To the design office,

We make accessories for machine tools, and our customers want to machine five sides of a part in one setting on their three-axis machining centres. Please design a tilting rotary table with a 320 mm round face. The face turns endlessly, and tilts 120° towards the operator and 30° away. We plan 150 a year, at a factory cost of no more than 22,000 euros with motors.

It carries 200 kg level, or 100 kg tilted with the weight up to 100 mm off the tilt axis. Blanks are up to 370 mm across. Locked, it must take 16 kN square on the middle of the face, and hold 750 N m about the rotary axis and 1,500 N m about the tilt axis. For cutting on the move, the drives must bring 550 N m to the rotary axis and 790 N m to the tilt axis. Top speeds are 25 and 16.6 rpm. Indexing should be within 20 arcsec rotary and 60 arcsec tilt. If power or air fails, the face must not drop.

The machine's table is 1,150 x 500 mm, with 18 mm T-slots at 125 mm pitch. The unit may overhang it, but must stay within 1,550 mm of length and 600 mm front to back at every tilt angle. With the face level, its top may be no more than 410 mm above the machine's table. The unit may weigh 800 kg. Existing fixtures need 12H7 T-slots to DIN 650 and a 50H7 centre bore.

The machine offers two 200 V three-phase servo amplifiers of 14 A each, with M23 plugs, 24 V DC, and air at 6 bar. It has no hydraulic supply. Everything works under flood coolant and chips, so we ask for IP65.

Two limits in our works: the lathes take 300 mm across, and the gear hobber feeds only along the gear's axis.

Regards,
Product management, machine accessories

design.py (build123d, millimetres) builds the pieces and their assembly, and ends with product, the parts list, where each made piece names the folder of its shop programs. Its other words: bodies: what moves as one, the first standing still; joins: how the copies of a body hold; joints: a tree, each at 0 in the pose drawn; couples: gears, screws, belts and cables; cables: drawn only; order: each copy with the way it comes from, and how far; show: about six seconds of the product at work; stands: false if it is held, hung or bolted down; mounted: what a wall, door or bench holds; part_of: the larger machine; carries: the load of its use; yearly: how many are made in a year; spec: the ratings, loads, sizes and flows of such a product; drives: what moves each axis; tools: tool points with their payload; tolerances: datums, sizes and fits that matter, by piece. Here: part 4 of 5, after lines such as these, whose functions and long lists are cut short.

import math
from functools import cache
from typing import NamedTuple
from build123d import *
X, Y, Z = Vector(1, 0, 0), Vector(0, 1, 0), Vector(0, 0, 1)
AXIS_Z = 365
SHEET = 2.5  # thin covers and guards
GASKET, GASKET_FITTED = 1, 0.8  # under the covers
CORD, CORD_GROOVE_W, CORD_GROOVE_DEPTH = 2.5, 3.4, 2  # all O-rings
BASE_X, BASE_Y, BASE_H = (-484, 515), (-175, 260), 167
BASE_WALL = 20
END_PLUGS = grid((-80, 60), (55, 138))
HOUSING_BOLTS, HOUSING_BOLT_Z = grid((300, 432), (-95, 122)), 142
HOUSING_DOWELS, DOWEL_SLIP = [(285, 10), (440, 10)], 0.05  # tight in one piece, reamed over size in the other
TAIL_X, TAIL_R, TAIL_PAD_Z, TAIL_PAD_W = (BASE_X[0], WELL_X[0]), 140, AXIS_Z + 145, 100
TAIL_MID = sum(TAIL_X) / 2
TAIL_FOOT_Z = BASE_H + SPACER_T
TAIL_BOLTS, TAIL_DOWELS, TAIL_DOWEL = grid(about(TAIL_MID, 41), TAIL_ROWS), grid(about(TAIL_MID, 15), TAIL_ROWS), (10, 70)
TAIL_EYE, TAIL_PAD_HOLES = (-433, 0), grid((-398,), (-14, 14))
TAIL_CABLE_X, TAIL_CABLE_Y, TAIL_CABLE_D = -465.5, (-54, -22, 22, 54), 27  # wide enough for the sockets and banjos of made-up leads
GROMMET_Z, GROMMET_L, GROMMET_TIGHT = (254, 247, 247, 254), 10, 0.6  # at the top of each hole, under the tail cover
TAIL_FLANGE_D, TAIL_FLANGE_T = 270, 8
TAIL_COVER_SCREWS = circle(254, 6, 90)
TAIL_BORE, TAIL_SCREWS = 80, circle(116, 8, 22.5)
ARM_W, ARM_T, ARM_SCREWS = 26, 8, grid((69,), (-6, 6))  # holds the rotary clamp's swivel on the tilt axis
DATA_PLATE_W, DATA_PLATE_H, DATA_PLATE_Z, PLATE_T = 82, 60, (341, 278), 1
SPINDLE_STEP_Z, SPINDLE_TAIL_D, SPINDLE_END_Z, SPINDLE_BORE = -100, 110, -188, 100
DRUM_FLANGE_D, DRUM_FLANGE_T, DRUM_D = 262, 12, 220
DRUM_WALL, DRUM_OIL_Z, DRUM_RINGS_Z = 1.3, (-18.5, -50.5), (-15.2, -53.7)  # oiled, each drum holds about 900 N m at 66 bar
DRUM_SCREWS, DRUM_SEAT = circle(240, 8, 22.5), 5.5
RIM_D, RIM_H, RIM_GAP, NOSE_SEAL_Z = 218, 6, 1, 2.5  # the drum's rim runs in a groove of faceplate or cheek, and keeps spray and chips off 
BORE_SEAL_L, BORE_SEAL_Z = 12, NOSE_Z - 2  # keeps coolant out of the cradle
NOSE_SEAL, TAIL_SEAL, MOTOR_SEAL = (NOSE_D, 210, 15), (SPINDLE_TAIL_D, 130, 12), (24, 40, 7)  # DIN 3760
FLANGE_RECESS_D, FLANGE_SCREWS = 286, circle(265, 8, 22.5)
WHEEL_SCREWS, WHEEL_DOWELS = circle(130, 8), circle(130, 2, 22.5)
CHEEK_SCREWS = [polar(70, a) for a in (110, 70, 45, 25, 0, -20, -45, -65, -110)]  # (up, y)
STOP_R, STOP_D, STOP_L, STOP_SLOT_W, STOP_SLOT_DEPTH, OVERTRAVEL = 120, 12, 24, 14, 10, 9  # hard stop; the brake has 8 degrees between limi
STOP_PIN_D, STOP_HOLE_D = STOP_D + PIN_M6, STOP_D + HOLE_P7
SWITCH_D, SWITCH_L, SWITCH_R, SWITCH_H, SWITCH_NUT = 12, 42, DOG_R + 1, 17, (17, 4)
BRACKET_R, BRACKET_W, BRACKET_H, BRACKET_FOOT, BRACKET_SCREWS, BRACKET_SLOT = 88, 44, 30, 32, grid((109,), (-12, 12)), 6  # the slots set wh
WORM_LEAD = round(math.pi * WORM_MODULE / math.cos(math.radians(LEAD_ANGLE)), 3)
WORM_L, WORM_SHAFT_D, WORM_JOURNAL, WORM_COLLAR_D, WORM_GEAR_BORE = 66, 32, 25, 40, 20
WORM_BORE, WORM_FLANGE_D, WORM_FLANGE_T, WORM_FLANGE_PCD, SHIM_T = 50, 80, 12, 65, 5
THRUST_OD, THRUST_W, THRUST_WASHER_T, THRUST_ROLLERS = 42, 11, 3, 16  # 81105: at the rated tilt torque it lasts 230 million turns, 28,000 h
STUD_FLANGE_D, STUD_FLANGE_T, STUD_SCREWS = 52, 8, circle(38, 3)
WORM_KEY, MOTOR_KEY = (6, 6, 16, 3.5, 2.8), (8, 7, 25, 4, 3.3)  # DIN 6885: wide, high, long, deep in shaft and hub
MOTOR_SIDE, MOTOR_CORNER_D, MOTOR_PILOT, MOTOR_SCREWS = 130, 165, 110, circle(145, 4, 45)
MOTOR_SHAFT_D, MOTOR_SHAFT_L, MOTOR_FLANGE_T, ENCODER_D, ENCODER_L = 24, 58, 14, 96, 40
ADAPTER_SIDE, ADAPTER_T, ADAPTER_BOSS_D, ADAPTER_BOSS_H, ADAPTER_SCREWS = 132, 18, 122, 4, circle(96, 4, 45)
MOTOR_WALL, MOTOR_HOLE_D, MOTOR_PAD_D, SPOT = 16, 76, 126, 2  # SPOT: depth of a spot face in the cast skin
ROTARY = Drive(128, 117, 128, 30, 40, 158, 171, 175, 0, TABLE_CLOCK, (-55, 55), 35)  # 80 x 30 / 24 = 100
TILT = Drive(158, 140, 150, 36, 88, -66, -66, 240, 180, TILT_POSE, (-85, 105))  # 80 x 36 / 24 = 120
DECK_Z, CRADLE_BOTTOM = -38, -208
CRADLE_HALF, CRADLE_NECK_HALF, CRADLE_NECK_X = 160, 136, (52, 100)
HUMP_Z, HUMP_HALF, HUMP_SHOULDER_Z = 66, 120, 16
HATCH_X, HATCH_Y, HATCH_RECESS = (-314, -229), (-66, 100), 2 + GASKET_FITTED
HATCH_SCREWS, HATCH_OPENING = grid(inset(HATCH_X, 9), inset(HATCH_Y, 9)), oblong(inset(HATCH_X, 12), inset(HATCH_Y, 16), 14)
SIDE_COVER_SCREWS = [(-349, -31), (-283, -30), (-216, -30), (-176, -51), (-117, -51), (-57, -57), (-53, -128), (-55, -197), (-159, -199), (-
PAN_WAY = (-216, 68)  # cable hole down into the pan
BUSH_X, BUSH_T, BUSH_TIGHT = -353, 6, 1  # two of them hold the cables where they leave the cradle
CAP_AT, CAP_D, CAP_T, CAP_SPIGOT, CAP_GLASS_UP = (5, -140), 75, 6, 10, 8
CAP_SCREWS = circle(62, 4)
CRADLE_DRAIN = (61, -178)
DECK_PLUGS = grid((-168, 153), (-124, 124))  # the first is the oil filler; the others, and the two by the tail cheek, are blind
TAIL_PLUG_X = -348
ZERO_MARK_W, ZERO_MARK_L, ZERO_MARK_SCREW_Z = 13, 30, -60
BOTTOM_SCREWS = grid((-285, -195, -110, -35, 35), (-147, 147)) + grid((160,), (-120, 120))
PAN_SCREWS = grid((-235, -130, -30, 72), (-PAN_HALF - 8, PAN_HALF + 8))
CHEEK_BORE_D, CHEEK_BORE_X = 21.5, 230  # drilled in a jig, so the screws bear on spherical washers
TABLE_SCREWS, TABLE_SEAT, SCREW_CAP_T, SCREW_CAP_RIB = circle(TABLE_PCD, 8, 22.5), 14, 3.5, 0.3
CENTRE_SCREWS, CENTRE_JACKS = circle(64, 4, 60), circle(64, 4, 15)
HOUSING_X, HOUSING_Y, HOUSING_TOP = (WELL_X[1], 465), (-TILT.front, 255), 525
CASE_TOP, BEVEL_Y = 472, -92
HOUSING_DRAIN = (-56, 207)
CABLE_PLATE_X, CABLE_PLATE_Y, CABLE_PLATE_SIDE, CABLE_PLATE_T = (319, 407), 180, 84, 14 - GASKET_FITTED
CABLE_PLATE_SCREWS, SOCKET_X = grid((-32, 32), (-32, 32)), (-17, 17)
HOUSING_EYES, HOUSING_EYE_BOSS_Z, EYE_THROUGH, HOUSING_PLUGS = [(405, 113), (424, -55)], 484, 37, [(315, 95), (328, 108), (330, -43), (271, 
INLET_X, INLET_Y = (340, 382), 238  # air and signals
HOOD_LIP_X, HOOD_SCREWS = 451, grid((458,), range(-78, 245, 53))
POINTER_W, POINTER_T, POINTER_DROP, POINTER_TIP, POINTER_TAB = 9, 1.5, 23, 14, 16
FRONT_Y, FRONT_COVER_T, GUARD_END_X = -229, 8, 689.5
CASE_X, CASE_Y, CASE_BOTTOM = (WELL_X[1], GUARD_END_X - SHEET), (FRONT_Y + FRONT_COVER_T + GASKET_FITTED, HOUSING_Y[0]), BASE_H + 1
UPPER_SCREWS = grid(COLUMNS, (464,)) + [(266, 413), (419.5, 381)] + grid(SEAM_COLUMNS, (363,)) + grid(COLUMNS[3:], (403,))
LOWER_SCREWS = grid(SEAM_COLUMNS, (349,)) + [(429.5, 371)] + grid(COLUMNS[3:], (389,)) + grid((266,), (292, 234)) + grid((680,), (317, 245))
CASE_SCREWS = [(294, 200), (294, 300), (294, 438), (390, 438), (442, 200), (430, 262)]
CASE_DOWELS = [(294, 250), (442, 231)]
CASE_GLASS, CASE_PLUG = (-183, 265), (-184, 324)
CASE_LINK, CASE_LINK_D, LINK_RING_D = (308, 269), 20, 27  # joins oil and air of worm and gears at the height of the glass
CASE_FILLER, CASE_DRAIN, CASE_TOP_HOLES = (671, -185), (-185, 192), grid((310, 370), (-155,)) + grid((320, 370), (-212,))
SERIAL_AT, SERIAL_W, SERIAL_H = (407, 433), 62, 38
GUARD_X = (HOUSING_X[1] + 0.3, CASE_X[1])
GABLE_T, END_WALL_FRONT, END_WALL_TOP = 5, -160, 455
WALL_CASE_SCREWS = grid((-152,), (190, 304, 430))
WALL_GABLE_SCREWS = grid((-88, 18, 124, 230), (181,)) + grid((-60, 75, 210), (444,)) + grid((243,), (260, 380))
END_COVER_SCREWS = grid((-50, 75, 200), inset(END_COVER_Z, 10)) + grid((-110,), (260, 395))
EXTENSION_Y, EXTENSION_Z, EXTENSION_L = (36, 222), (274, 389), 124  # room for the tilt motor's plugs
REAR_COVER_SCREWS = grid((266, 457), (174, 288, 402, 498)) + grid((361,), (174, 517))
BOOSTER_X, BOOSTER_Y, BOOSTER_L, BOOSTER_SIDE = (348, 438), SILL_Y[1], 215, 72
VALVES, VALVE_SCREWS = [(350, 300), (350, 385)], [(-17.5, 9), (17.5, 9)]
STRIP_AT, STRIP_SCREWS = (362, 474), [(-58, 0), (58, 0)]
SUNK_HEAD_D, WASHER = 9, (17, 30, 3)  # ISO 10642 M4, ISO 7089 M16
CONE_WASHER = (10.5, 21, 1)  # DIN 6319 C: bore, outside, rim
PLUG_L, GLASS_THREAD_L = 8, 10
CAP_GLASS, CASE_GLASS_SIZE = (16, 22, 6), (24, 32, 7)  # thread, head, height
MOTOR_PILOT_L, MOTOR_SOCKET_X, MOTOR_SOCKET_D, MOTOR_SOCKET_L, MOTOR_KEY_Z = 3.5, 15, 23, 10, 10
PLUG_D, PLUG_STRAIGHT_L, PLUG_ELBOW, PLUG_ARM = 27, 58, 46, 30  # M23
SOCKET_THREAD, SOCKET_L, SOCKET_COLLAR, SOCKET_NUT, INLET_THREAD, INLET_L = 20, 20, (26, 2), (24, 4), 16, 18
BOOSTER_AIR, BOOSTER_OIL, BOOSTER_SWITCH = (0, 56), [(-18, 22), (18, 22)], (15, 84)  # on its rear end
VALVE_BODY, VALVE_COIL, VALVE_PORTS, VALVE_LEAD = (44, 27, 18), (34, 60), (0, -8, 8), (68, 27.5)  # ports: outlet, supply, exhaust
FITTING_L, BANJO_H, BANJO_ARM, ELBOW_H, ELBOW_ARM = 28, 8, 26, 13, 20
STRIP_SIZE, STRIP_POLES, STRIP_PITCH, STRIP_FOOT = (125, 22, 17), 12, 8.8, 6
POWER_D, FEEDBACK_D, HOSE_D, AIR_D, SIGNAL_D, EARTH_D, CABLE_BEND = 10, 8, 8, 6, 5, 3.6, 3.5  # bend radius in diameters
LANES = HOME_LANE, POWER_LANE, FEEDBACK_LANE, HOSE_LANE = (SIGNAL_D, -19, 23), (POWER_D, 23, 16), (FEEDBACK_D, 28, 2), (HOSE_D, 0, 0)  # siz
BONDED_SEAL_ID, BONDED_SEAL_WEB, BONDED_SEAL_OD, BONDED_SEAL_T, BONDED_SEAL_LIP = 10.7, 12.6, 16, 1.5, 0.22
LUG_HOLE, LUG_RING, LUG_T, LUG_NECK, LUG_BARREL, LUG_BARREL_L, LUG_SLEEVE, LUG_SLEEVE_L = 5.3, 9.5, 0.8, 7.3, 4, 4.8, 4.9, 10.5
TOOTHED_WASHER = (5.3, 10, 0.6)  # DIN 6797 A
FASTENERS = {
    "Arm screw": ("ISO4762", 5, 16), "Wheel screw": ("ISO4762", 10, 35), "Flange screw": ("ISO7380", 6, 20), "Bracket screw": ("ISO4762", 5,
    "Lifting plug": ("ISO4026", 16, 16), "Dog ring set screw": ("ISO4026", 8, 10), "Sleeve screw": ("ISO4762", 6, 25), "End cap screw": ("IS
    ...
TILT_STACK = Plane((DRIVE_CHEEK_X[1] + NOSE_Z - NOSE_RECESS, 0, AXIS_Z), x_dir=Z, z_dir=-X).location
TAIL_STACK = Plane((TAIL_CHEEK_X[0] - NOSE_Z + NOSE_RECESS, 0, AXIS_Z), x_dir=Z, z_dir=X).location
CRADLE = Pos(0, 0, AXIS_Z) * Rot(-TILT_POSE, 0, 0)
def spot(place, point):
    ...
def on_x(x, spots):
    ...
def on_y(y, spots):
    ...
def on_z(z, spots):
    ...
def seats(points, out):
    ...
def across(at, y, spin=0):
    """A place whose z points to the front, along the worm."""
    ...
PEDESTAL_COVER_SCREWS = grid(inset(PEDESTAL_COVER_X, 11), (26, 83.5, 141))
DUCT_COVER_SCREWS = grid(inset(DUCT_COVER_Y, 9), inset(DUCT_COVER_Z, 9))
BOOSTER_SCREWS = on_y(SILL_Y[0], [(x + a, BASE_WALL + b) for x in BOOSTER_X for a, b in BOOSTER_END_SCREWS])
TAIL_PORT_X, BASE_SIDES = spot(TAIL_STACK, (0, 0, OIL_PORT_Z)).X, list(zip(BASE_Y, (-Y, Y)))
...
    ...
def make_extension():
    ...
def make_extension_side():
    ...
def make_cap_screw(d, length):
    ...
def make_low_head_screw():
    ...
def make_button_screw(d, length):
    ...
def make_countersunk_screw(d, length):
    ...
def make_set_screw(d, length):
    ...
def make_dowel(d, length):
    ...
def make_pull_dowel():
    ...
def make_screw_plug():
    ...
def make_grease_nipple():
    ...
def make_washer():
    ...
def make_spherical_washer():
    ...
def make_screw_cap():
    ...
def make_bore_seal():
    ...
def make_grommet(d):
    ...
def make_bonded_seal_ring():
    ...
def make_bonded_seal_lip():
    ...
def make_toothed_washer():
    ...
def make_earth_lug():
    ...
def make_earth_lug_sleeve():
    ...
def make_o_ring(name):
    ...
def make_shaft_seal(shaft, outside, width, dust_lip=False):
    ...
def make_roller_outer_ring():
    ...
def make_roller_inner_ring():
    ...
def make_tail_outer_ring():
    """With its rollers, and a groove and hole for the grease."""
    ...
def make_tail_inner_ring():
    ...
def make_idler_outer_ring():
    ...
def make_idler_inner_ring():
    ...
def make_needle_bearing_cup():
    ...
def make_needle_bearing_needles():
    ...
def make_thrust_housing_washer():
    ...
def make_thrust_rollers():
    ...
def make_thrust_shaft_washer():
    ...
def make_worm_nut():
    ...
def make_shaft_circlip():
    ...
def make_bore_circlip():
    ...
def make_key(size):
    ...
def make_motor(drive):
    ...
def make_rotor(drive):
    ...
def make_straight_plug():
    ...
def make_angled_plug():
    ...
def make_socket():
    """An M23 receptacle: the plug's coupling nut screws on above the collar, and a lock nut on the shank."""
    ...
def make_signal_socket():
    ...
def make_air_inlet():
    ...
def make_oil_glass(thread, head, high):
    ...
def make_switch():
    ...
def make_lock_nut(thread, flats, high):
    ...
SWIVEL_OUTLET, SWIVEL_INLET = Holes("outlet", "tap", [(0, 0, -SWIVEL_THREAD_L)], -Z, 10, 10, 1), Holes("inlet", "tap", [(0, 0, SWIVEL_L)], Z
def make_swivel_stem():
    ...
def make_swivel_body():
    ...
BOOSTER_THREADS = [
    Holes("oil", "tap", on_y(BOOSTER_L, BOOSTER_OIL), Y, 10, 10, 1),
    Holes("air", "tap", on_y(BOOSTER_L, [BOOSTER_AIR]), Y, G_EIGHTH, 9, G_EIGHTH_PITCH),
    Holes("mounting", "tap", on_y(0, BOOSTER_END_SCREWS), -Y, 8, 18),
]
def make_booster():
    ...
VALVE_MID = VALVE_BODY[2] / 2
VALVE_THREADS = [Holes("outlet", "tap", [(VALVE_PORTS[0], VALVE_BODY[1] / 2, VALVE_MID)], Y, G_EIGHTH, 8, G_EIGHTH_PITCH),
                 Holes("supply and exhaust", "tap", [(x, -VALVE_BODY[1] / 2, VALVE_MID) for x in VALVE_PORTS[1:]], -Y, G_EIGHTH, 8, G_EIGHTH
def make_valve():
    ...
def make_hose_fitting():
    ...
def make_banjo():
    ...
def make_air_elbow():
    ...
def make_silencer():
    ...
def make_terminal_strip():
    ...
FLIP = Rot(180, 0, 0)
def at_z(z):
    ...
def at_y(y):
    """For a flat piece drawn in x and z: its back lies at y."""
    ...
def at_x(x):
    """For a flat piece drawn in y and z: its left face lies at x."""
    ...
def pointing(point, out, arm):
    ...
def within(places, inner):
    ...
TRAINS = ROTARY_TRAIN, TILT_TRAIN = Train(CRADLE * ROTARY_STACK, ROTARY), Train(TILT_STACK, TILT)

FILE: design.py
STACKS, SPINDLES = [t.stack for t in TRAINS], [t.spindle for t in TRAINS]
TAIL_SPINDLE = CRADLE * TAIL_IN_CRADLE
DRUMS = [*STACKS, TAIL_STACK]
BRACKETS = [ROTARY_TRAIN.stack * BRACKET_PLACES[0], *within([TILT_STACK], BRACKET_PLACES)]
SWITCHES = [bracket * pointing((SWITCH_R, 0, SWITCH_H), X, Z) for bracket in BRACKETS]
SWITCH_NUTS = [at_z(BRACKET_R - SWITCH_R - SWITCH_NUT[1]), at_z(BRACKET_R - SWITCH_R + SHEET)]
INSPECTION_CAP = CRADLE * across(CAP_AT, -CRADLE_HALF)
ON_GASKET, GASKET_SQUEEZE = GASKET_FITTED + SHEET, (GASKET - GASKET_FITTED) / 2
UNDER = at_z(GASKET_SQUEEZE - GASKET)  # a gasket, from the underside of its cover
SIDE_COVER_Y = CRADLE_HALF + ON_GASKET
HATCH_Z, CHEEK_SEAT_X = HUMP_Z - HATCH_RECESS + GASKET_FITTED, CHEEK_BORE_X - CONE_WASHER[2]
TAIL_COVER = pointing((TAIL_X[0] - GASKET_FITTED, 0, AXIS_Z), -X, -Y)
GROMMETS = [Pos(TAIL_CABLE_X, y, z) for y, z in zip(TAIL_CABLE_Y, GROMMET_Z)]
SWIVEL_ARM = TAIL_SPINDLE * at_z(RETAINER_BACK_Z) * FLIP
SWIVEL = SWIVEL_ARM * at_z(ARM_T)
SHIMS = within([t.sleeve * at_z(-SHIM_T) for t in TRAINS], [Location(), Rot(0, 0, 180)])
BONDED_SEALS = seats(on_y(CASE_SKIN_Y + CASE_SCREW_SEAT, CASE_SCREWS), -Y)
EARTH_LUGS = [pointing(p, Y, -X) * at_z(TOOTHED_WASHER[2]) for p in EARTH_HOLES.points]
DATA_PLATES = [at_y(-TAIL_R) * Pos(DATA_PLATE_X, z) for z in DATA_PLATE_Z]
CABLE_PLATES = [Pos(x, CABLE_PLATE_Y, HOUSING_TOP + GASKET_FITTED) for x in CABLE_PLATE_X]
SOCKETS = [within(CABLE_PLATES, [Pos(x, 0, SOCKET_Z)]) for x in SOCKET_X]
INLETS = [Pos(x, INLET_Y, HOUSING_TOP) for x in INLET_X]
BOOSTERS = [Pos(x, BOOSTER_Y, BASE_WALL) for x in BOOSTER_X]
OIL_OUTLETS = within(BOOSTERS, BOOSTER_THREADS[0].seats())
VALVE_PLACES = [pointing((x, WIRING_Y, z), Y, X) for x, z in VALVES]
STRIP = pointing((STRIP_AT[0], WIRING_Y, STRIP_AT[1]), Y, X)
LOOP_Z = 283  # where the leads turn from the tail cover into the housing
HOSE_FITTING = SWIVEL * SWIVEL_OUTLET.seats()[0]
BANJOS = [
    CRADLE * pointing(CRADLE_PORT, Y, -X), pointing((TILT_PORT_X, TILT.rear, AXIS_Z), Y, -Z), pointing((TAIL_PORT_X, 0, TAIL_FOOT_Z), -Z, Y),
    pointing(spot(SWIVEL, SWIVEL_INLET.points[0]), -X, (0, TAIL_CABLE_Y[1], LOOP_Z - AXIS_Z)), *[pointing(outlet.position, Y, arm) for outlet, arm in zip(OIL_OUTLETS[1:], (-X, Z, Z))],
]
SUPPLY_ELBOWS = within(VALVE_PLACES, [pointing(VALVE_THREADS[1].points[0], -Y, Z)])
OUTLET_ELBOWS = within(VALVE_PLACES, [pointing(VALVE_THREADS[0].points[0], Y, Z)])
BOOSTER_ELBOWS = within(BOOSTERS, [pointing(BOOSTER_THREADS[1].points[0], Y, Z)])
CRADLE_PLUGS = within([CRADLE], [*seats([*on_z(DECK_Z, DECK_PLUGS), (TAIL_PLUG_X, 0, CHEEK_PLUG_Z)], Z), *seats([(TAIL_PLUG_X, -CRADLE_HALF, 0), *on_y(DRAIN_SEAT_Y, [CRADLE_DRAIN])], -Y), *seats([CRADLE_BLEED], Y)])
FRAME_PLUGS = [Pos(TAIL_PORT_X, 0, TAIL_PAD_Z), Pos(TILT_PORT_X, 0, HOUSING_TOP), *seats(on_x(CASE_X[0], [CASE_PLUG]), -X), OIL_OUTLETS[0]]


def fasteners(name, places):
    standard, d, length = FASTENERS[name]
    make = {"ISO4762": make_cap_screw, "ISO7380": make_button_screw, "ISO10642": make_countersunk_screw, "ISO4026": make_set_screw, "ISO2338": make_dowel}[standard]
    return [place * make(d, length) for place in places]


def each(places, piece):
    return [place * piece for place in places]


if __name__ == "__main__":
    assembly = Compound(children=[
        Location() * make_base(),  # Base-1
        *each([at_y(y) * UNDER for y in (BASE_Y[0] - GASKET_FITTED, BASE_Y[1])], make_pedestal_gasket()),  # Pedestal gasket
        *each([at_y(y) for y in (BASE_Y[0] - GASKET_FITTED, BASE_Y[1] + ON_GASKET)], make_pedestal_cover()),  # Pedestal cover
        *fasteners("Pedestal screw", [seat * at_z(ON_GASKET) for y, out in BASE_SIDES for seat in seats(on_y(y, PEDESTAL_COVER_SCREWS), out)]),  # Pedestal screw
        at_x(BASE_X[0]) * UNDER * make_duct_gasket(),  # Duct gasket-1
        at_x(BASE_X[0] - ON_GASKET) * make_duct_cover(),  # Duct cover-1
        *fasteners("Duct screw", seats(on_x(BASE_X[0] - ON_GASKET, DUCT_COVER_SCREWS), -X)),  # Duct screw
        *fasteners("Blanking screw", seats(on_x(BASE_X[0], END_PLUGS), -X) + seats(on_z(HOUSING_TOP, HOUSING_PLUGS), Z)),  # Blanking screw
        *fasteners("Lifting plug", seats(on_z(HOUSING_TOP, HOUSING_EYES) + on_z(TAIL_PAD_Z, [TAIL_EYE]), Z)),  # Lifting plug

        Location() * make_drive_housing(),  # Drive housing-1
        *fasteners("Housing dowel", seats(on_z(BASE_H - 16, HOUSING_DOWELS), Z)),  # Housing dowel
        *fasteners("Housing bolt", seats(on_z(HOUSING_BOLT_Z, HOUSING_BOLTS), -Z)),  # Housing bolt
        Location() * make_gear_case(),  # Gear case-1
        *fasteners("Case dowel", seats(on_y(CASE_Y[1] + 12, CASE_DOWELS), -Y)),  # Case dowel
        *each(BONDED_SEALS, make_bonded_seal_ring()),  # Bonded seal ring
        *each(BONDED_SEALS, make_bonded_seal_lip()),  # Bonded seal lip
        *fasteners("Case screw", within(BONDED_SEALS, [at_z(BONDED_SEAL_T)])),  # Case screw
        across(TILT_WORM_AT, CASE_Y[1] - CORD_GROOVE_DEPTH / 2) * make_o_ring("Case O-ring"),  # Case O-ring-1
        across(CASE_LINK, CASE_Y[1] - CORD_GROOVE_DEPTH / 2) * make_o_ring("Link O-ring"),  # Link O-ring-1
        at_y(CASE_Y[0] + GASKET_SQUEEZE) * make_case_gasket(),  # Case gasket-1
        at_y(FRONT_Y + FRONT_COVER_T) * make_gear_cover(),  # Gear cover-1
        at_y(FRONT_Y + FRONT_COVER_T) * make_upper_cover(),  # Upper cover-1
        *fasteners("Front cover screw", seats(on_y(FRONT_Y, UPPER_SCREWS + LOWER_SCREWS), -Y)),  # Front cover screw
        at_y(FRONT_Y) * make_badge(),  # Badge-1
        at_y(FRONT_Y) * Pos(*SERIAL_AT) * make_serial_plate(),  # Serial plate-1
        *each(seats(on_x(CASE_X[0], [CASE_GLASS]), -X), make_oil_glass(*CASE_GLASS_SIZE)),  # Case oil glass
        *each(seats(on_x(HOUSING_X[0] + DRAIN_SEAT, [HOUSING_DRAIN]), -X), make_set_screw(16, PLUG_L)),  # Drain plug
        *each(seats(on_z(CASE_TOP, [CASE_FILLER]), Z) + seats(on_x(CASE_X[1], [CASE_DRAIN]), X), make_screw_plug()),  # Case plug
        at_z(HOUSING_TOP + GASKET_FITTED) * UNDER * make_filler_gasket(),  # Filler gasket-1
        at_z(HOUSING_TOP + GASKET_FITTED) * make_filler_cover(),  # Filler cover-1
        *fasteners("Filler screw", seats(on_z(HOUSING_TOP + GASKET_FITTED + POINTER_T, FILLER_SCREWS), Z)),  # Filler screw
        Location() * make_tilt_pointer(),  # Tilt pointer-1
        at_y(HOUSING_Y[1]) * UNDER * make_rear_gasket(),  # Rear gasket-1
        at_y(HOUSING_Y[1] + ON_GASKET) * make_rear_cover(),  # Rear cover-1
        *fasteners("Rear cover screw", seats(on_y(HOUSING_Y[1] + ON_GASKET, REAR_COVER_SCREWS), Y)),  # Rear cover screw
        *each(within(CABLE_PLATES, [UNDER]), make_cable_plate_gasket()),  # Cable plate gasket
        *each(CABLE_PLATES, make_cable_plate()),  # Cable plate
        *fasteners("Cable plate screw", within(CABLE_PLATES, CABLE_PLATE_HOLES[1].seats())),  # Cable plate screw

        Location() * make_hood(),  # Hood-1
        at_x(GUARD_X[1] - GABLE_T) * make_hood_gable(),  # Hood gable-1
        at_z(BASE_H) * make_guard_floor(),  # Guard floor-1
        *fasteners("Hood screw", seats(on_z(HOUSING_TOP, HOOD_SCREWS), Z)),  # Hood screw
        at_x(GUARD_X[1]) * make_end_wall(),  # End wall-1
        *fasteners("End wall screw", seats(on_x(GUARD_END_X, WALL_CASE_SCREWS + WALL_GABLE_SCREWS), X)),  # End wall screw
        at_x(GUARD_END_X) * make_end_cover(),  # End cover-1
        Location() * make_extension(),  # Extension-1
        *each([at_z(EXTENSION_Z[0]), at_z(EXTENSION_Z[1] - SHEET)], make_extension_side()),  # Extension side
        *fasteners("End cover screw", seats(on_x(EXTENSION_X[0], END_COVER_SCREWS), X)),  # End cover screw

        *each([Pos(TAIL_MID, 0, BASE_H) * Rot(0, 0, angle) for angle in (0, 180)], make_tail_spacer()),  # Tail spacer
        Location() * make_tail_housing(),  # Tail housing-1
        *each(seats(on_z(TAIL_FOOT_TOP, TAIL_BOLTS), Z), make_washer()),  # Tail washer
        *fasteners("Tail bolt", seats(on_z(TAIL_FOOT_TOP + WASHER[2], TAIL_BOLTS), Z)),  # Tail bolt
        *each(seats(on_z(TAIL_FOOT_TOP, TAIL_DOWELS), Z), make_pull_dowel()),  # Tail dowel
        *each(seats([GREASE_POINT], Y), make_grease_nipple()),  # Grease nipple
        TAIL_STACK * at_z(RETAINER_Z) * make_tail_outer_ring(),  # Tail bearing outer ring-1
        TAIL_STACK * at_z(RETAINER_Z) * make_tail_inner_ring(),  # Tail bearing inner ring-1
        TAIL_SPINDLE * make_tail_shaft(),  # Tail shaft-1
        TAIL_SPINDLE * make_bearing_retainer(),  # Bearing retainer-1
        *fasteners("Tail shaft screw", within([TAIL_SPINDLE], RETAINER_HOLES[0].seats())),  # Tail shaft screw
        GROMMETS[0] * make_grommet(SIGNAL_D),  # Signal grommet-1
        GROMMETS[2] * make_grommet(POWER_D),  # Power grommet-1
        *each(GROMMETS[1::2], make_grommet(HOSE_D)),  # Grommet
        SWIVEL_ARM * make_swivel_arm(),  # Swivel arm-1
        *fasteners("Arm screw", within([SWIVEL_ARM], ARM_HOLES[0].seats())),  # Arm screw
        SWIVEL * make_swivel_stem(),  # Swivel stem-1
        SWIVEL * make_swivel_body(),  # Swivel body-1
        TAIL_COVER * UNDER * make_tail_gasket(),  # Tail gasket-1
        TAIL_COVER * make_tail_cover_flange(),  # Tail cover flange-1
        TAIL_COVER * at_z(TAIL_FLANGE_T) * make_tail_cover_tube(),  # Tail cover tube-1
        TAIL_COVER * at_z(TAIL_FLANGE_T + TAIL_TUBE_L) * make_tail_cover_disc(),  # Tail cover disc-1
        *fasteners("Tail cover screw", TAIL_HOLES[1].seats(GASKET_FITTED + TAIL_FLANGE_T)),  # Tail cover screw
        *each(DATA_PLATES, make_data_plate()),  # Data plate
        *fasteners("Plate screw", seats(on_y(-TAIL_R - PLATE_T, TAIL_PLATE_SCREWS) + on_y(FRONT_Y - PLATE_T, SERIAL_SPOTS), -Y)),  # Plate screw

        CRADLE * make_cradle(),  # Cradle-1
        *each(within([CRADLE], seats(on_x(CHEEK_SEAT_X, CHEEK_SPOTS), -X)), make_spherical_washer()),  # Cheek washer
        *fasteners("Cheek screw", within([CRADLE], seats(on_x(CHEEK_SEAT_X, CHEEK_SPOTS), -X))),  # Cheek screw
        *each([CRADLE * at_y(y) for y in (GASKET_SQUEEZE - CRADLE_HALF, CRADLE_HALF + GASKET - GASKET_SQUEEZE)], make_side_gasket()),  # Side gasket
        *each([CRADLE * at_y(y) for y in (SHEET - SIDE_COVER_Y, SIDE_COVER_Y)], make_side_cover()),  # Side cover
        *fasteners("Side cover screw", within([CRADLE], seats(on_y(-SIDE_COVER_Y, SIDE_COVER_SCREWS), -Y) + seats(on_y(SIDE_COVER_Y, SIDE_COVER_SCREWS), Y))),  # Side cover screw
        *each([CRADLE * at_x(x) for x in (BUSH_X + BUSH_T, BUSH_X)], make_cable_bush()),  # Cable bush
        CRADLE * at_z(HATCH_Z) * UNDER * make_hatch_gasket(),  # Hatch gasket-1
        CRADLE * at_z(HATCH_Z) * make_hatch(),  # Hatch-1
        *fasteners("Hatch screw", within([CRADLE], seats(on_z(HATCH_Z + SHEET, HATCH_SCREWS), Z))),  # Hatch screw
        CRADLE * at_z(CRADLE_BOTTOM) * UNDER * make_bottom_gasket(),  # Bottom gasket-1
        CRADLE * at_z(BOTTOM_Z) * make_bottom_cover(),  # Bottom cover-1
        *fasteners("Bottom screw", within([CRADLE], seats(on_z(BOTTOM_Z, BOTTOM_SCREWS), -Z))),  # Bottom screw
        CRADLE * at_z(BOTTOM_Z) * UNDER * make_pan_gasket(),  # Pan gasket-1
        CRADLE * make_pan(),  # Pan-1
        *fasteners("Pan screw", within([CRADLE], PAN_HOLES[1].seats())),  # Pan screw
        INSPECTION_CAP * make_inspection_cap(),  # Inspection cap-1
        *fasteners("Inspection screw", within([INSPECTION_CAP], CAP_HOLES[0].seats())),  # Inspection screw
        INSPECTION_CAP * Pos(0, CAP_GLASS_UP) * make_oil_glass(*CAP_GLASS),  # Cradle oil glass-1
        CRADLE * at_y(-CRADLE_HALF) * make_zero_mark(),  # Zero mark-1
        *fasteners("Pointer screw", [CRADLE * pointing((0, -CRADLE_HALF - POINTER_T, ZERO_MARK_SCREW_Z), -Y, X), Pos(*POINTER_SCREW, HOUSING_TOP + POINTER_T)]),  # Pointer screw
        *each(CRADLE_PLUGS + FRAME_PLUGS, make_set_screw(10, PLUG_L)),  # Port plug

        CRADLE * make_faceplate(),  # Faceplate-1
        *fasteners("Faceplate screw", within([CRADLE], TABLE_HOLES[1].seats())),  # Faceplate screw
        *each(within([CRADLE], TABLE_HOLES[1].seats(FASTENERS["Faceplate screw"][1])), make_screw_cap()),  # Screw cap
        CRADLE * make_centre_sleeve(),  # Centre sleeve-1
        *fasteners("Centre screw", within([CRADLE], CENTRE_HOLES[1].seats())),  # Centre screw

        *each(within(STACKS, [at_z(WHEEL_HUB_Z)]), make_roller_outer_ring()),  # Main bearing outer ring
        *each(within(STACKS, [at_z(WHEEL_HUB_Z)]), make_roller_inner_ring()),  # Main bearing inner ring
        *each(DRUMS, make_clamp_drum()),  # Clamp drum
        *each(within(DRUMS, [at_z(z) for z in DRUM_RINGS_Z]), make_o_ring("Drum O-ring")),  # Drum O-ring
        *each(within(DRUMS, DRUM_HOLES[1].seats()), make_low_head_screw()),  # Drum screw
        *each(within([TILT_STACK], DRUM_HOLES[2].seats(-DRUM_FLANGE_T)), make_dowel(STOP_PIN_D, STOP_L)),  # Stop pin
        *each(within(DRUMS, [at_z(NOSE_SEAL_Z) * FLIP]), make_shaft_seal(*NOSE_SEAL, dust_lip=True)),  # Nose seal
        *each(SPINDLES, make_spindle()),  # Spindle
        SPINDLES[0] * at_z(BORE_SEAL_Z) * make_bore_seal(),  # Bore seal-1
        *fasteners("Nose dowel", within([*SPINDLES, TAIL_SPINDLE], NOSE_PIN.seats(-NOSE_PIN.depth))),  # Nose dowel
        *each(SPINDLES, make_worm_wheel()),  # Worm wheel
        *fasteners("Wheel screw", within(SPINDLES, WHEEL_HOLES[0].seats())),  # Wheel screw
        *fasteners("Wheel dowel", within(SPINDLES, SPINDLE_HOLES[4].seats(-SPINDLE_HOLES[4].depth))),  # Wheel dowel
        *each(STACKS, make_seal_flange()),  # Seal flange
        *each(within(STACKS, [at_z(FLANGE_RING_Z)]), make_o_ring("Flange O-ring")),  # Flange O-ring
        *each(within(STACKS, [at_z(TAIL_SEAL_Z - TAIL_SEAL[2])]), make_shaft_seal(*TAIL_SEAL)),  # Rear seal
        *fasteners("Flange screw", within(STACKS, SEAL_FLANGE_HOLES[0].seats())),  # Flange screw
        *each([t.dog_ring for t in TRAINS], make_dog_ring()),  # Dog ring
        *fasteners("Dog ring set screw", [t.dog_ring * pointing((0.02 - SPINDLE_TAIL_D / 2 - FASTENERS["Dog ring set screw"][2], 0, 0), -X, Z) for t in TRAINS]),  # Dog ring set screw
        *each(BRACKETS, make_switch_bracket()),  # Switch bracket
        *fasteners("Bracket screw", within(BRACKETS, seats(on_z(SHEET, BRACKET_SCREWS), Z))),  # Bracket screw
        *each(SWITCHES, make_switch()),  # Proximity switch
        *each(within(SWITCHES, SWITCH_NUTS), make_lock_nut(SWITCH_D, *SWITCH_NUT)),  # Switch nut

        ROTARY_TRAIN.worm * make_rotary_worm(),  # Rotary worm-1
        TILT_TRAIN.worm * make_tilt_worm(),  # Tilt worm-1
        *each([t.sleeve for t in TRAINS], make_worm_sleeve()),  # Worm sleeve
        *each(SHIMS, make_worm_shim()),  # Worm shim
        *fasteners("Sleeve screw", within([t.sleeve for t in TRAINS], WORM_FLANGE_HOLES[1].seats())),  # Sleeve screw
        *each([t.end_cap for t in TRAINS], make_worm_end_cap()),  # Worm end cap
        *each([*[t.end_cap * at_z(-6) for t in TRAINS], INSPECTION_CAP * at_z(-CAP_T - 4.5)], make_o_ring("Cap O-ring")),  # Cap O-ring
        *fasteners("End cap screw", within([t.end_cap for t in TRAINS], WORM_FLANGE_HOLES[1].seats())),  # End cap screw
        *each([place for t in TRAINS for place in t.needles], make_needle_bearing_cup()),  # Needle bearing cup
        *each([place for t in TRAINS for place in t.needles], make_needle_bearing_needles()),  # Needle bearing needles
        *each([place for t in TRAINS for place in t.thrusts], make_thrust_housing_washer()),  # Thrust bearing housing washer
        *each([place for t in TRAINS for place in t.thrusts], make_thrust_rollers()),  # Thrust bearing rollers
        *each([place for t in TRAINS for place in t.thrusts], make_thrust_shaft_washer()),  # Thrust bearing shaft washer
        *each([t.thrusts[1] * at_z(THRUST_W) for t in TRAINS], make_worm_nut()),  # Worm nut
        *each([t.worm_gear * key_place(WORM_KEY, WORM_GEAR_BORE, sum(GEAR_Z) / 2) for t in TRAINS], make_key(WORM_KEY)),  # Worm key
        ROTARY_TRAIN.worm_gear * make_rotary_worm_shaft_gear(),  # Rotary worm shaft gear-1
        TILT_TRAIN.worm_gear * make_tilt_worm_shaft_gear(),  # Tilt worm shaft gear-1
        *each([place for t in TRAINS for place in (t.worm_gear * at_z(GEAR_Z[1]), t.idler * at_z(IDLER_CLIP_Z))], make_shaft_circlip()),  # Shaft circlip

        *each([t.stud for t in TRAINS], make_idler_stud()),  # Idler stud
        *fasteners("Stud screw", within([t.stud for t in TRAINS], STUD_HOLES[1].seats())),  # Stud screw
        ROTARY_TRAIN.idler * make_rotary_idler_gear(),  # Rotary idler gear-1
        TILT_TRAIN.idler * make_tilt_idler_gear(),  # Tilt idler gear-1
        *each([t.idler * at_z(IDLER_BEARING_Z) for t in TRAINS], make_idler_outer_ring()),  # Idler bearing outer ring
        *each([t.idler * at_z(IDLER_BEARING_Z) for t in TRAINS], make_idler_inner_ring()),  # Idler bearing inner ring
        *each([t.idler * at_z(IDLER_CLIP_Z) for t in TRAINS], make_bore_circlip()),  # Bore circlip

        ROTARY_TRAIN.motor * make_motor(ROTARY),  # Rotary motor-1
        ROTARY_TRAIN.motor_gear * at_z(MOTOR_FACE_Z) * make_rotor(ROTARY),  # Rotary rotor-1
        TILT_TRAIN.motor * make_motor(TILT),  # Tilt motor-1
        TILT_TRAIN.motor_gear * at_z(MOTOR_FACE_Z) * make_rotor(TILT),  # Tilt rotor-1
        *each([t.motor for t in TRAINS], make_motor_adapter()),  # Motor adapter
        *each([t.motor * at_z(ADAPTER_T - CORD_GROOVE_DEPTH / 2) for t in TRAINS], make_o_ring("Adapter O-ring")),  # Adapter O-ring
        *each([t.motor * at_z(ADAPTER_TOP - ADAPTER_HOLES[3].depth) for t in TRAINS], make_shaft_seal(*MOTOR_SEAL)),  # Motor seal
        *fasteners("Motor screw", within([t.motor for t in TRAINS], ADAPTER_HOLES[0].seats(MOTOR_FLANGE_T))),  # Motor screw

        *fasteners("Adapter screw", within([t.motor for t in TRAINS], ADAPTER_HOLES[1].seats(MOTOR_WALL))),  # Adapter screw
        *each([t.motor_gear * key_place(MOTOR_KEY, MOTOR_SHAFT_D, MOTOR_KEY_Z) for t in TRAINS], make_key(MOTOR_KEY)),  # Motor key
        *each([t.motor_gear for t in TRAINS], make_motor_gear()),  # Motor gear
        *fasteners("Gear set screw", within([t.motor_gear for t in TRAINS], MOTOR_GEAR_HOLES[0].seats())),  # Gear set screw
        *each(ROTARY_TRAIN.sockets, make_angled_plug()),  # Angled plug
        *each(TILT_TRAIN.sockets, make_straight_plug()),  # Straight plug

        *each(SOCKETS[0], make_socket()),  # Power socket
        *each(SOCKETS[1], make_socket()),  # Feedback socket
        *each(within(CABLE_PLATES, [Pos(x, 0) * FLIP for x in SOCKET_X]), make_lock_nut(SOCKET_THREAD, *SOCKET_NUT)),  # Socket nut
        INLETS[0] * make_air_inlet(),  # Air inlet-1
        INLETS[1] * make_signal_socket(),  # Signal socket-1
        *each(EARTH_HOLES.seats(), make_toothed_washer()),  # Earth washer
        *each(EARTH_LUGS, make_earth_lug()),  # Earth lug
        *each(EARTH_LUGS, make_earth_lug_sleeve()),  # Earth lug sleeve
        *fasteners("Earth screw", within(EARTH_LUGS, [at_z(LUG_T)])),  # Earth screw
        STRIP * make_terminal_strip(),  # Terminal strip-1
        *fasteners("Strip screw", within([STRIP], seats(on_z(STRIP_FOOT, STRIP_SCREWS), Z))),  # Strip screw
        *each(VALVE_PLACES, make_valve()),  # Clamp valve
        *fasteners("Valve screw", within(VALVE_PLACES, seats(on_z(VALVE_BODY[2], VALVE_SCREWS), Z))),  # Valve screw
        *each(within(VALVE_PLACES, VALVE_THREADS[1].seats()[1:]), make_silencer()),  # Silencer
        *each(SUPPLY_ELBOWS + OUTLET_ELBOWS + BOOSTER_ELBOWS, make_air_elbow()),  # Air elbow
        *each(BOOSTERS, make_booster()),  # Booster
        *fasteners("Booster screw", seats(BOOSTER_SCREWS, -Y)),  # Booster screw
        HOSE_FITTING * make_hose_fitting(),  # Hose fitting-1
        *each(BANJOS, make_banjo()),  # Banjo fitting
    ])


# ================================================================ cables and hoses
def listed(vector, digits=3):
    return [round(v, digits) for v in Vector(vector)]


def way(place, direction=Z):
    return listed(spot(place, direction) - place.position, 6)


def cable(d, finish, on_cradle, on_frame):
    """A run through corners, each rounded; those on the cradle are measured from where the axes cross."""
    corners = [("cradle", spot(CRADLE, p)) for p in on_cradle] + [("frame", Vector(p)) for p in on_frame]
    legs = [(b - a).normalized() for (_, a), (_, b) in zip(corners, corners[1:])]
    through = [[corners[0][0], listed(corners[0][1]), listed(legs[0])]]
    for (body, corner), before, after in zip(corners[1:], legs, legs[1:]):
        back = CABLE_BEND * d * math.tan(math.radians(before.get_angle(after)) / 2)
        for point, leg in ((corner - before * back, before), (corner + after * back, after)):
            if (point - Vector(through[-1][1])).length > 2:
                through.append([body, listed(point), listed(leg)])
    return {"d": d, "finish": finish, "through": through + [[corners[-1][0], listed(corners[-1][1]), listed(legs[-1])]]}


def end(place, point):
    return tuple(spot(place, point))


def uncradled(place, point):
    return end(CRADLE.inverse() * place, point)


BASE_BEND_Z, BORE_X = 150, -430


def down_tail(hole_y, drop_x, duct):
    """From the tail cover down the housing, and to a lane of the base's duct."""
    return [(TAIL_CABLE_X, hole_y, LOOP_Z), (TAIL_CABLE_X, hole_y, BASE_BEND_Z), (drop_x, hole_y, duct[1]), (drop_x, *duct)]


def through_tail(d, finish, start, loop_x, hole_y, drop_x, duct, finish_run):
    """From the cradle out through the tail shaft, round the tail cover with slack for the tilt, and on along the duct."""
    _, lane_y, lane_z = start[-1]
    _, y, z = spot(CRADLE, start[-1])
    return cable(d, finish, [*start, (BORE_X, lane_y, lane_z)], [(loop_x, y, z), (loop_x, hole_y, LOOP_Z), *down_tail(hole_y, drop_x, duct), *finish_run])


def to_socket(socket, y, z):
    x, top_y, top = end(socket, (0, 0, -SOCKET_L))
    return [(x, y, z), (x, y, top - 150), (x, top_y, top - 60), (x, top_y, top)]


def to_pole(pole, *run):
    x, y, z = end(STRIP, ((pole - (STRIP_POLES + 1) / 2) * STRIP_PITCH, STRIP_SIZE[1] / 2, STRIP_SIZE[2] / 2 + 1))
    return [*run, (x, run[-1][1], z - 34), (x, y, z - 34), (x, y, z)]


def rotary_motor_cable(lane, finish, k, loop_x, hole_y, drop_x, duct):
    d, lane_y, lane_z = lane
    x, y, z = uncradled(ROTARY_TRAIN.sockets[k], (PLUG_ARM, 0, PLUG_ELBOW))
    return through_tail(d, finish, [(x, y, z), (x, lane_y, z), (-330, lane_y, lane_z)], loop_x, hole_y, drop_x, duct, to_socket(SOCKETS[k][0], *duct))


def tilt_motor_cable(d, finish, k):
    x, y, z = end(TILT_TRAIN.sockets[k], (0, 0, PLUG_STRAIGHT_L))
    top = end(SOCKETS[k][1], (0, 0, -SOCKET_L))
    turn_x, back_y = EXTENSION_X[1] - 25, y + 2 * CABLE_BEND * POWER_D + 1
    return cable(d, finish, [], [(x, y, z), (turn_x, y, z), (turn_x, back_y, z), (top[0], back_y, z), (top[0], back_y, top[2] - 110), (*top[:2], top[2] - 40), top])


def tilt_switch_cable(k, x, z):
    corner = end(SWITCHES[k], (0, 0, SWITCH_L + 19))
    return cable(SIGNAL_D, "black rubber", [], to_pole(9 + k, end(SWITCHES[k], (0, 0, SWITCH_L)), corner, (x, *corner[1:]), (x, 222, z), (438 - 6 * k, 222, z)))


def valve_cable(k):
    x, y, z = end(VALVE_PLACES[k], (*VALVE_LEAD, VALVE_MID))
    return cable(SIGNAL_D, "black rubber", [], to_pole(8 + k, (x, y, z), (x + 20, y, z), (x + 20, 236 - 6 * k, z)))


def booster_cable(k):
    x, y, z = end(BOOSTERS[k], (BOOSTER_SWITCH[0] * (1 - 2 * k), BOOSTER_L, BOOSTER_SWITCH[1]))
    return cable(SIGNAL_D, "black rubber", [], to_pole(4 + 2 * k, (x, y, z), (x, 212, z), (x, 212, 380)))


def supply_tube(k):
    x, y, z = end(SUPPLY_ELBOWS[k], (ELBOW_ARM, 0, ELBOW_H))
    top = end(INLETS[0], (7 * k - 3.5, 0, -INLET_L))
    return cable(AIR_D, "blue plastic", [], [top, (*top[:2], z), (x, y + 26, z), (x, y, z)])


def booster_tube(k):
    x, y, z = end(OUTLET_ELBOWS[k], (ELBOW_ARM, 0, ELBOW_H))
    port_x, port_y, port_z = end(BOOSTER_ELBOWS[k], (ELBOW_ARM, 0, ELBOW_H))
    riser_x, riser_y = port_x - 8 * k, 204 + 20 * k
    return cable(AIR_D, "blue plastic", [], [(x, y, z), (x, riser_y, z), (x, riser_y, 240), (riser_x, riser_y, 200), (riser_x, riser_y, port_z + 26), (port_x, port_y, port_z + 26), (port_x, port_y, port_z)])


def hoses():
    """Each has a banjo at one end at least, so that none is twisted to tighten it; the swivel takes the tilt."""
    in_cradle = uncradled(BANJOS[0], (BANJO_ARM, 0, BANJO_H))
    tilt_port, tail_port, swivel, rotary, tilt, tail = (end(banjo, (BANJO_ARM, 0, BANJO_H)) for banjo in BANJOS[1:])
    over_motor = [in_cradle, (-222, *in_cradle[1:]), (-262, 130, 32), (-262, 0, 32), (-312, *HOSE_LANE[1:]), uncradled(HOSE_FITTING, (0, 0, FITTING_L))]
    duct_y, over = 205, tilt[2] + 29
    return [
        cable(HOSE_D, "black rubber", over_motor, []),
        cable(HOSE_D, "black rubber", [], [swivel, (swivel[0], TAIL_CABLE_Y[1], LOOP_Z), *down_tail(TAIL_CABLE_Y[1], -405, (duct_y, rotary[2])), (310, duct_y, rotary[2]), (310, *rotary[1:]), rotary]),
        cable(HOSE_D, "black rubber", [], [tilt, (*tilt[:2], over), (408, 190, over), (408, 190, 200), (tilt_port[0], 186, 240), (*tilt_port[:2], 300), tilt_port]),
        cable(HOSE_D, "black rubber", [], [tail, (*tail[:2], over), (tail[0], 140, over), (tail[0], duct_y, 56), (tail_port[0], duct_y, 56), (tail_port[0], 56, 56), (tail_port[0], 56, tail_port[2]), tail_port]),
    ]


def home_cable():
    x, y, z = uncradled(SWITCHES[0], (0, 0, SWITCH_L))
    past_motor = [(*PAN_WAY, -168), (-214, 96, -150), (-214, 96, -48), (-243, 92, 44), (-243, HOME_LANE[1], 44), (-300, *HOME_LANE[1:])]
    start = [(x, y, z), (x - 22, y, z), (x - 55, 30, z - 22), (*PAN_WAY, z - 22), *past_motor]
    return through_tail(SIGNAL_D, "black rubber", start, -530, TAIL_CABLE_Y[0], -430, (204, 70), to_pole(2, (318, 204, 70), (318, 204, 380)))


def earth_lead(k):
    x, y, z = end(SOCKETS[0][k], (-8, 0, -SOCKET_L))
    lug = end(EARTH_LUGS[k], (LUG_NECK + LUG_SLEEVE_L, 0, LUG_BARREL / 2))
    return cable(EARTH_D, "green plastic", [], [(x, y, z), (x, y, lug[2]), (x, *lug[1:]), lug])


def signal_cable():
    # Each cable ends at one pole of the strip, though its cores go on to several
    top = end(INLETS[1], (0, 0, -INLET_L))
    return cable(SIGNAL_D, "black rubber", [], to_pole(7, top, (*top[:2], 470), (top[0] - 10, 205, 462)))


# ================================================================ what moves as one, and the order of assembly
def lot(name, count=1, turn=0):
    """The names of a piece's copies, where each axis or place takes count of them."""
    return [f"{name}-{turn * count + k + 1}" for k in range(count)]


def one(turn, *names):
    return [lot(name, 1, turn)[0] for name in names]


def put(copies, direction=None, travel=60, **more):
    step = {"put": [copies] if isinstance(copies, str) else copies, **more}
    return step | {"from": listed(direction), "travel": travel} if direction else step


def group(name, steps, direction, travel, **more):
    return [{"group": name, "steps": steps}, put("@" + name, direction, travel, **more)]


AXES = ("Rotary", "Tilt")


def drum_steps(k):
    out = Vector(way(DRUMS[k]))
    rings = lot("Drum O-ring", 2, k)
    return [*group(f"clamp drum {k + 1}", [put(one(k, "Clamp drum")), put(rings[0], -out, 60), put(rings[1], -out, 30)], out, 90), put(lot("Drum screw", len(DRUM_SCREWS), k), out)]


def spindle_steps(k):
    out = Vector(way(STACKS[k]))
    flange = [put(one(k, "Seal flange")), put(one(k, "Flange O-ring"), out, 30), put(one(k, "Rear seal"), -out, 30)]
    return [
        put(one(k, "Main bearing outer ring", "Main bearing inner ring"), out, 120),
        *drum_steps(k),
        put(one(k, "Spindle"), out, 230),
        put(one(k, "Nose seal"), out, 40),
        put(one(k, "Nose dowel"), out, 30),
        put(one(k, "Worm wheel"), -out, 150),
        put(lot("Wheel dowel", len(WHEEL_DOWELS), k), -out, 130),
        put(lot("Wheel screw", len(WHEEL_SCREWS), k), -out, 140),
        *group(f"seal flange {k + 1}", flange, -out, 90),
        put(lot("Flange screw", len(FLANGE_SCREWS), k), -out, 80),
        put(one(k, "Dog ring"), -out, 60),
        put(one(k, "Dog ring set screw"), way(TRAINS[k].dog_ring, -X), 14),
    ]


def switch_steps(k):
    out, radial = Vector(way(BRACKETS[k])), Vector(way(SWITCHES[k]))
    nuts = lot("Switch nut", 2, k)
    return [put(one(k, "Switch bracket"), out), put(lot("Bracket screw", len(BRACKET_SCREWS), k), out), put(nuts[0], out), put(nuts[1], out), put(one(k, "Proximity switch"), radial, 20)]


def worm_steps(k):
    train = TRAINS[k]
    ahead = Vector(way(train.worm))
    needles = [one(2 * k + n, "Needle bearing cup", "Needle bearing needles") for n in (0, 1)]
    thrusts = [one(2 * k + n, "Thrust bearing housing washer", "Thrust bearing rollers", "Thrust bearing shaft washer") for n in (0, 1)]
    cartridge = [
        put(f"{AXES[k]} worm-1"), put(thrusts[0], ahead, 130),
        *group(f"worm sleeve {k + 1}", [put(one(k, "Worm sleeve")), put(needles[0], ahead)], ahead, 130),
        put(thrusts[1], ahead, 90), put(one(k, "Worm nut"), ahead, 80), put(one(k, "Worm key"), way(train.worm, X), 20),
    ]
    end_cap = [put(one(k, "Worm end cap")), put(needles[1], ahead, 40), put(one(k, "Cap O-ring"), ahead, 50)]
    return [
        put(lot("Worm shim", 2, k), ahead),
        *group(f"worm {k + 1}", cartridge, ahead, 320, lead=WORM_LEAD, at=listed(train.worm.position)),
        put(lot("Sleeve screw", len(WORM_SCREWS), k), ahead),
        *group(f"worm end cap {k + 1}", end_cap, -ahead, 150),
        put(lot("End cap screw", len(WORM_SCREWS), k), -ahead, 130),
    ]


def gear_steps(k):
    ahead, key_side = Vector(way(TRAINS[k].worm)), way(TRAINS[k].motor_gear, X)
    motor = [
        put([f"{AXES[k]} motor-1", f"{AXES[k]} rotor-1"]),
        *group(f"adapter {k + 1}", [put(one(k, "Motor adapter")), put(one(k, "Motor seal"), ahead, 20), put(one(k, "Adapter O-ring"), ahead, 20)], ahead, 80),
        put(lot("Motor screw", len(MOTOR_SCREWS), k), -ahead, 40),
        put(one(k, "Motor key"), key_side, 20), put(one(k, "Motor gear"), ahead, 50), put(one(k, "Gear set screw"), key_side, 20),
    ]
    idler = [put(f"{AXES[k]} idler gear-1"), put(one(k, "Idler bearing outer ring", "Idler bearing inner ring"), ahead, 30), put(one(k, "Bore circlip"), ahead, 20)]
    return [
        *group(f"motor {k + 1}", motor, -ahead, 330),
        put(lot("Adapter screw", len(ADAPTER_SCREWS), k), ahead, 90),
        put(one(k, "Idler stud"), ahead, 90),
        put(lot("Stud screw", len(STUD_SCREWS), k), ahead, 90),
        put(f"{AXES[k]} worm shaft gear-1", ahead, 70),
        *group(f"idler {k + 1}", idler, ahead, 70),
        put(lot("Shaft circlip", 2, k), ahead, 50),
    ]


def cradle_steps():
    top, ahead = Vector(way(CRADLE)), Vector(way(CRADLE, -Y))
    cap = [put("Inspection cap-1"), put("Cap O-ring-3", -ahead, 30), put("Cradle oil glass-1", ahead, 30)]
    covers = [step for k, out in enumerate((ahead, -ahead)) for step in (put(one(k, "Side gasket"), out, 20), put(one(k, "Side cover"), out, 20), put(lot("Side cover screw", len(SIDE_COVER_SCREWS), k), out, 20))]
    return [
        put("Cradle-1"), *spindle_steps(0), put("Bore seal-1", top, 30), *switch_steps(0), *worm_steps(0), *gear_steps(0),
        put(lot("Angled plug", 2), path=[listed(12 * top), listed(35 * ahead), listed(120 * top)]), put("Banjo fitting-1", -ahead), put("Cable bush-1", -X, 30), put("Cable bush-2", -X, 30), *covers,
        put("Hatch gasket-1", top, 20), put("Hatch-1", top, 20), put(lot("Hatch screw", len(HATCH_SCREWS)), top, 20),
        put("Bottom gasket-1", -top), put("Bottom cover-1", -top), put(lot("Bottom screw", len(BOTTOM_SCREWS)), -top, 20),
        put("Pan gasket-1", -top), put("Pan-1", -top), put(lot("Pan screw", len(PAN_SCREWS)), -top, 70),
        *group("inspection cap", cap, ahead, 30), put(lot("Inspection screw", len(CAP_SCREWS)), ahead, 20),
        put("Zero mark-1", ahead, 20), put("Pointer screw-1", ahead, 20),
        *[put(one(k, "Port plug"), way(place), 30) for k, place in enumerate(CRADLE_PLUGS)],
    ]


FIRST_FRAME_PLUG = len(CRADLE_PLUGS)
TAIL_GROMMETS = ["Signal grommet-1", "Power grommet-1", *lot("Grommet", 2)]


def cable_plate_steps(k):
    return group(f"cable plate {k + 1}", [put(one(k, "Cable plate")), put(one(k, "Power socket", "Feedback socket"), Z, 40), put(lot("Socket nut", 2, k), -Z, 25)], Z, 30)


def housing_steps():
    valves = [step for k in (0, 1) for step in group(f"valve {k + 1}", [put(one(k, "Clamp valve")), put(one(k, "Air elbow") + one(k, "Silencer"), Z, 20), put(one(k + 2, "Air elbow"), -Z, 20)], Y, 120)]
    return [
        put("Drive housing-1"), *spindle_steps(1), put("Stop pin-1", -X, 30), *[step for k in (1, 2, 3) for step in switch_steps(k)], *worm_steps(1),
        put(lot("Case dowel", 2), -Y, 30), *group("gear case", [put("Gear case-1"), put(["Case O-ring-1", "Link O-ring-1"], Y, 20)], -Y, 90),
        put(lot("Bonded seal ring", len(CASE_SCREWS)) + lot("Bonded seal lip", len(CASE_SCREWS)), -Y, 80), put(lot("Case screw", len(CASE_SCREWS)), -Y, 110), *gear_steps(1),
        put("Case gasket-1", -Y, 20), put(["Gear cover-1", "Upper cover-1"], -Y, 20), put(lot("Front cover screw", len(UPPER_SCREWS + LOWER_SCREWS)), -Y, 30),
        put(["Case oil glass-1", "Drain plug-1", *one(FIRST_FRAME_PLUG + 2, "Port plug")], -X, 30), put("Case plug-2", X, 30),
        put([*one(FIRST_FRAME_PLUG + 1, "Port plug"), "Case plug-1", *lot("Blanking screw", len(HOUSING_PLUGS), 1)], Z, 20),
        put("Banjo fitting-2", Y, 120), *valves, put(lot("Valve screw", 4), Y, 120), put("Terminal strip-1", Y, 120), put(lot("Strip screw", 2), Y, 120),
        put(lot("Earth washer", 2), Y, 120), put(lot("Earth lug", 2) + lot("Earth lug sleeve", 2), Y, 120), put(lot("Earth screw", 2), Y, 120),
        put(lot("Cable plate gasket", 2), Z, 20), *cable_plate_steps(0), *cable_plate_steps(1), put(lot("Cable plate screw", 8), Z, 30), put(["Air inlet-1", "Signal socket-1"], Z, 40),
        put("Filler gasket-1", Z, 20), put("Filler cover-1", Z, 20), put(lot("Filler screw", len(FILLER_SCREWS)), Z, 20),
    ]


def tail_steps():
    return [
        put("Tail housing-1"), put(one(0, "Tail bearing outer ring", "Tail bearing inner ring"), X, 120), *drum_steps(2), put("Tail shaft-1", X, 120), put("Nose seal-3", X, 40), put("Nose dowel-3", X, 30),
        put("Banjo fitting-3", -Z, 20), put(one(FIRST_FRAME_PLUG, "Port plug"), Z, 20), put("Grease nipple-1", Y, 20),
    ]


def swivel_steps():
    swivel = [put("Swivel arm-1"), put(["Swivel stem-1", "Swivel body-1"], -X, 20), put("Hose fitting-1", X, 20)]
    return [*group("swivel", swivel, -X, 70), put(lot("Arm screw", len(ARM_SCREWS)), -X, 40), put("Banjo fitting-4", -X, 20)]


def booster_steps(k):
    fittings = [one(FIRST_FRAME_PLUG + 3, "Port plug"), []][k]
    return group(f"booster {k + 1}", [put(one(k, "Booster")), put(fittings + one(k + 4, "Air elbow"), Y, 20)], Y, 420)


def order():
    top = Vector(way(CRADLE))
    axes = [*housing_steps(), *group("cradle", cradle_steps(), -X, 30), put(lot("Cheek washer", len(CHEEK_SCREWS)), -X, 60), put(lot("Cheek screw", len(CHEEK_SCREWS)), -X, 95)]
    return [
        put("Base-1"), put(lot("Housing dowel", 2), Z, 30), *group("both axes", axes, Z, 120),
        put("Tail spacer-1", Y, 190), put("Tail spacer-2", -Y, 190), {"group": "tail support", "steps": tail_steps()}, put("@tail support", path=[[-16, 0, 0], [0, 0, 400]]),
        put(TAIL_GROMMETS, path=[[0, 0, 29], [-40, 0, 0]]), put("Bearing retainer-1", -X), put(lot("Tail shaft screw", len(TAIL_SCREWS)), -X, 150), put(lot("Housing bolt", len(HOUSING_BOLTS)), -Z, 210),
        put(lot("Tail washer", len(TAIL_BOLTS)), Z, 20), put(lot("Tail bolt", len(TAIL_BOLTS)), Z, 100), put(lot("Tail dowel", len(TAIL_DOWELS)), Z, 90), put(lot("Lifting plug", 3), Z, 20),
        *swivel_steps(), *booster_steps(0), *booster_steps(1), put(lot("Booster screw", len(BOOSTER_SCREWS)), -Y, 40), put(lot("Banjo fitting", len(BANJOS))[4:], Y, 210),
        put("Faceplate-1", top, 40), put(lot("Faceplate screw", len(TABLE_SCREWS)), top), put(lot("Screw cap", len(TABLE_SCREWS)), top, 20),
        put("Centre sleeve-1", top, 30), put(lot("Centre screw", len(CENTRE_SCREWS)), top, 40),
        put("Tail gasket-1", -X, 20), *group("tail cover", [put("Tail cover flange-1"), put("Tail cover tube-1", -X, 20), put("Tail cover disc-1", -X, 20)], -X, 40), put(lot("Tail cover screw", len(TAIL_COVER_SCREWS)), -X, 100),
        *group("guard", [put("Hood-1"), put("Hood gable-1", X, 20), put("Guard floor-1", -Z, 20)], X, 260), put(lot("Hood screw", len(HOOD_SCREWS)), Z, 20),
        put("End wall-1", X, 20), put(lot("End wall screw", len(WALL_CASE_SCREWS + WALL_GABLE_SCREWS)), X, 20), put(lot("Straight plug", 2), X, 80),
        *group("end cover", [put("End cover-1"), put("Extension-1", X, 20), put("Extension side-1", -Z, 20), put("Extension side-2", Z, 20)], X, 40), put(lot("End cover screw", len(END_COVER_SCREWS)), X, 20),
        put("Rear gasket-1", Y, 20), put("Rear cover-1", Y, 20), put(lot("Rear cover screw", len(REAR_COVER_SCREWS)), Y, 20),
        put("Duct gasket-1", -X, 20), put("Duct cover-1", -X, 20), put(lot("Duct screw", len(DUCT_COVER_SCREWS)) + lot("Blanking screw", len(END_PLUGS)), -X, 20),
        put("Pedestal gasket-2", Y, 20), put("Pedestal cover-2", Y, 20), put(lot("Pedestal screw", len(PEDESTAL_COVER_SCREWS), 1), Y, 20),
        put("Pedestal gasket-1", -Y, 20), put(["Pedestal cover-1", "Badge-1", "Serial plate-1", *lot("Data plate", 2)], -Y, 20), put(lot("Pedestal screw", len(PEDESTAL_COVER_SCREWS)) + lot("Plate screw", 12), -Y, 20),
        put("Tilt pointer-1", Z, 40), put("Pointer screw-2", Z, 20),
    ]


def copies_of(steps):
    return [copy for step in steps for copy in (copies_of(step["steps"]) if "steps" in step else step["put"]) if copy[0] != "@"]


def bodies():
    moving = {}
    for k, axis in enumerate(AXES):
        name = axis.lower()
        moving[name] = [*one(k, "Spindle", "Main bearing inner ring", "Nose dowel", "Worm wheel", "Dog ring", "Dog ring set screw"), *lot("Wheel screw", len(WHEEL_SCREWS), k), *lot("Wheel dowel", len(WHEEL_DOWELS), k)]
        moving[f"{name} worm"] = [f"{axis} worm-1", f"{axis} worm shaft gear-1", *one(k, "Worm nut", "Worm key"), *one(2 * k, "Shaft circlip"), *lot("Needle bearing needles", 2, k), *lot("Thrust bearing rollers", 2, k), *lot("Thrust bearing shaft washer", 2, k)]
        moving[f"{name} idler"] = [f"{axis} idler gear-1", *one(k, "Idler bearing outer ring", "Bore circlip")]
        moving[f"{name} rotor"] = [f"{axis} rotor-1", *one(k, "Motor key", "Motor gear", "Gear set screw")]
    table = moving.pop("rotary") + ["Faceplate-1", "Bore seal-1", "Centre sleeve-1", *lot("Faceplate screw", len(TABLE_SCREWS)), *lot("Screw cap", len(TABLE_SCREWS)), *lot("Centre screw", len(CENTRE_SCREWS))]
    trunnions = moving.pop("tilt") + ["Tail shaft-1", "Tail bearing inner ring-1", "Bearing retainer-1", "Nose dowel-3", *lot("Tail shaft screw", len(TAIL_SCREWS)), *lot("Cheek screw", len(CHEEK_SCREWS)), *lot("Cheek washer", len(CHEEK_SCREWS))]
    trunnions += ["Swivel arm-1", "Swivel stem-1", "Hose fitting-1", *lot("Arm screw", len(ARM_SCREWS))]
    turning = table + [copy for copies in moving.values() for copy in copies]
    return {"frame": ["Base-1"], "cradle": [copy for copy in copies_of(cradle_steps()) if copy not in turning] + trunnions, "table": table, **moving}
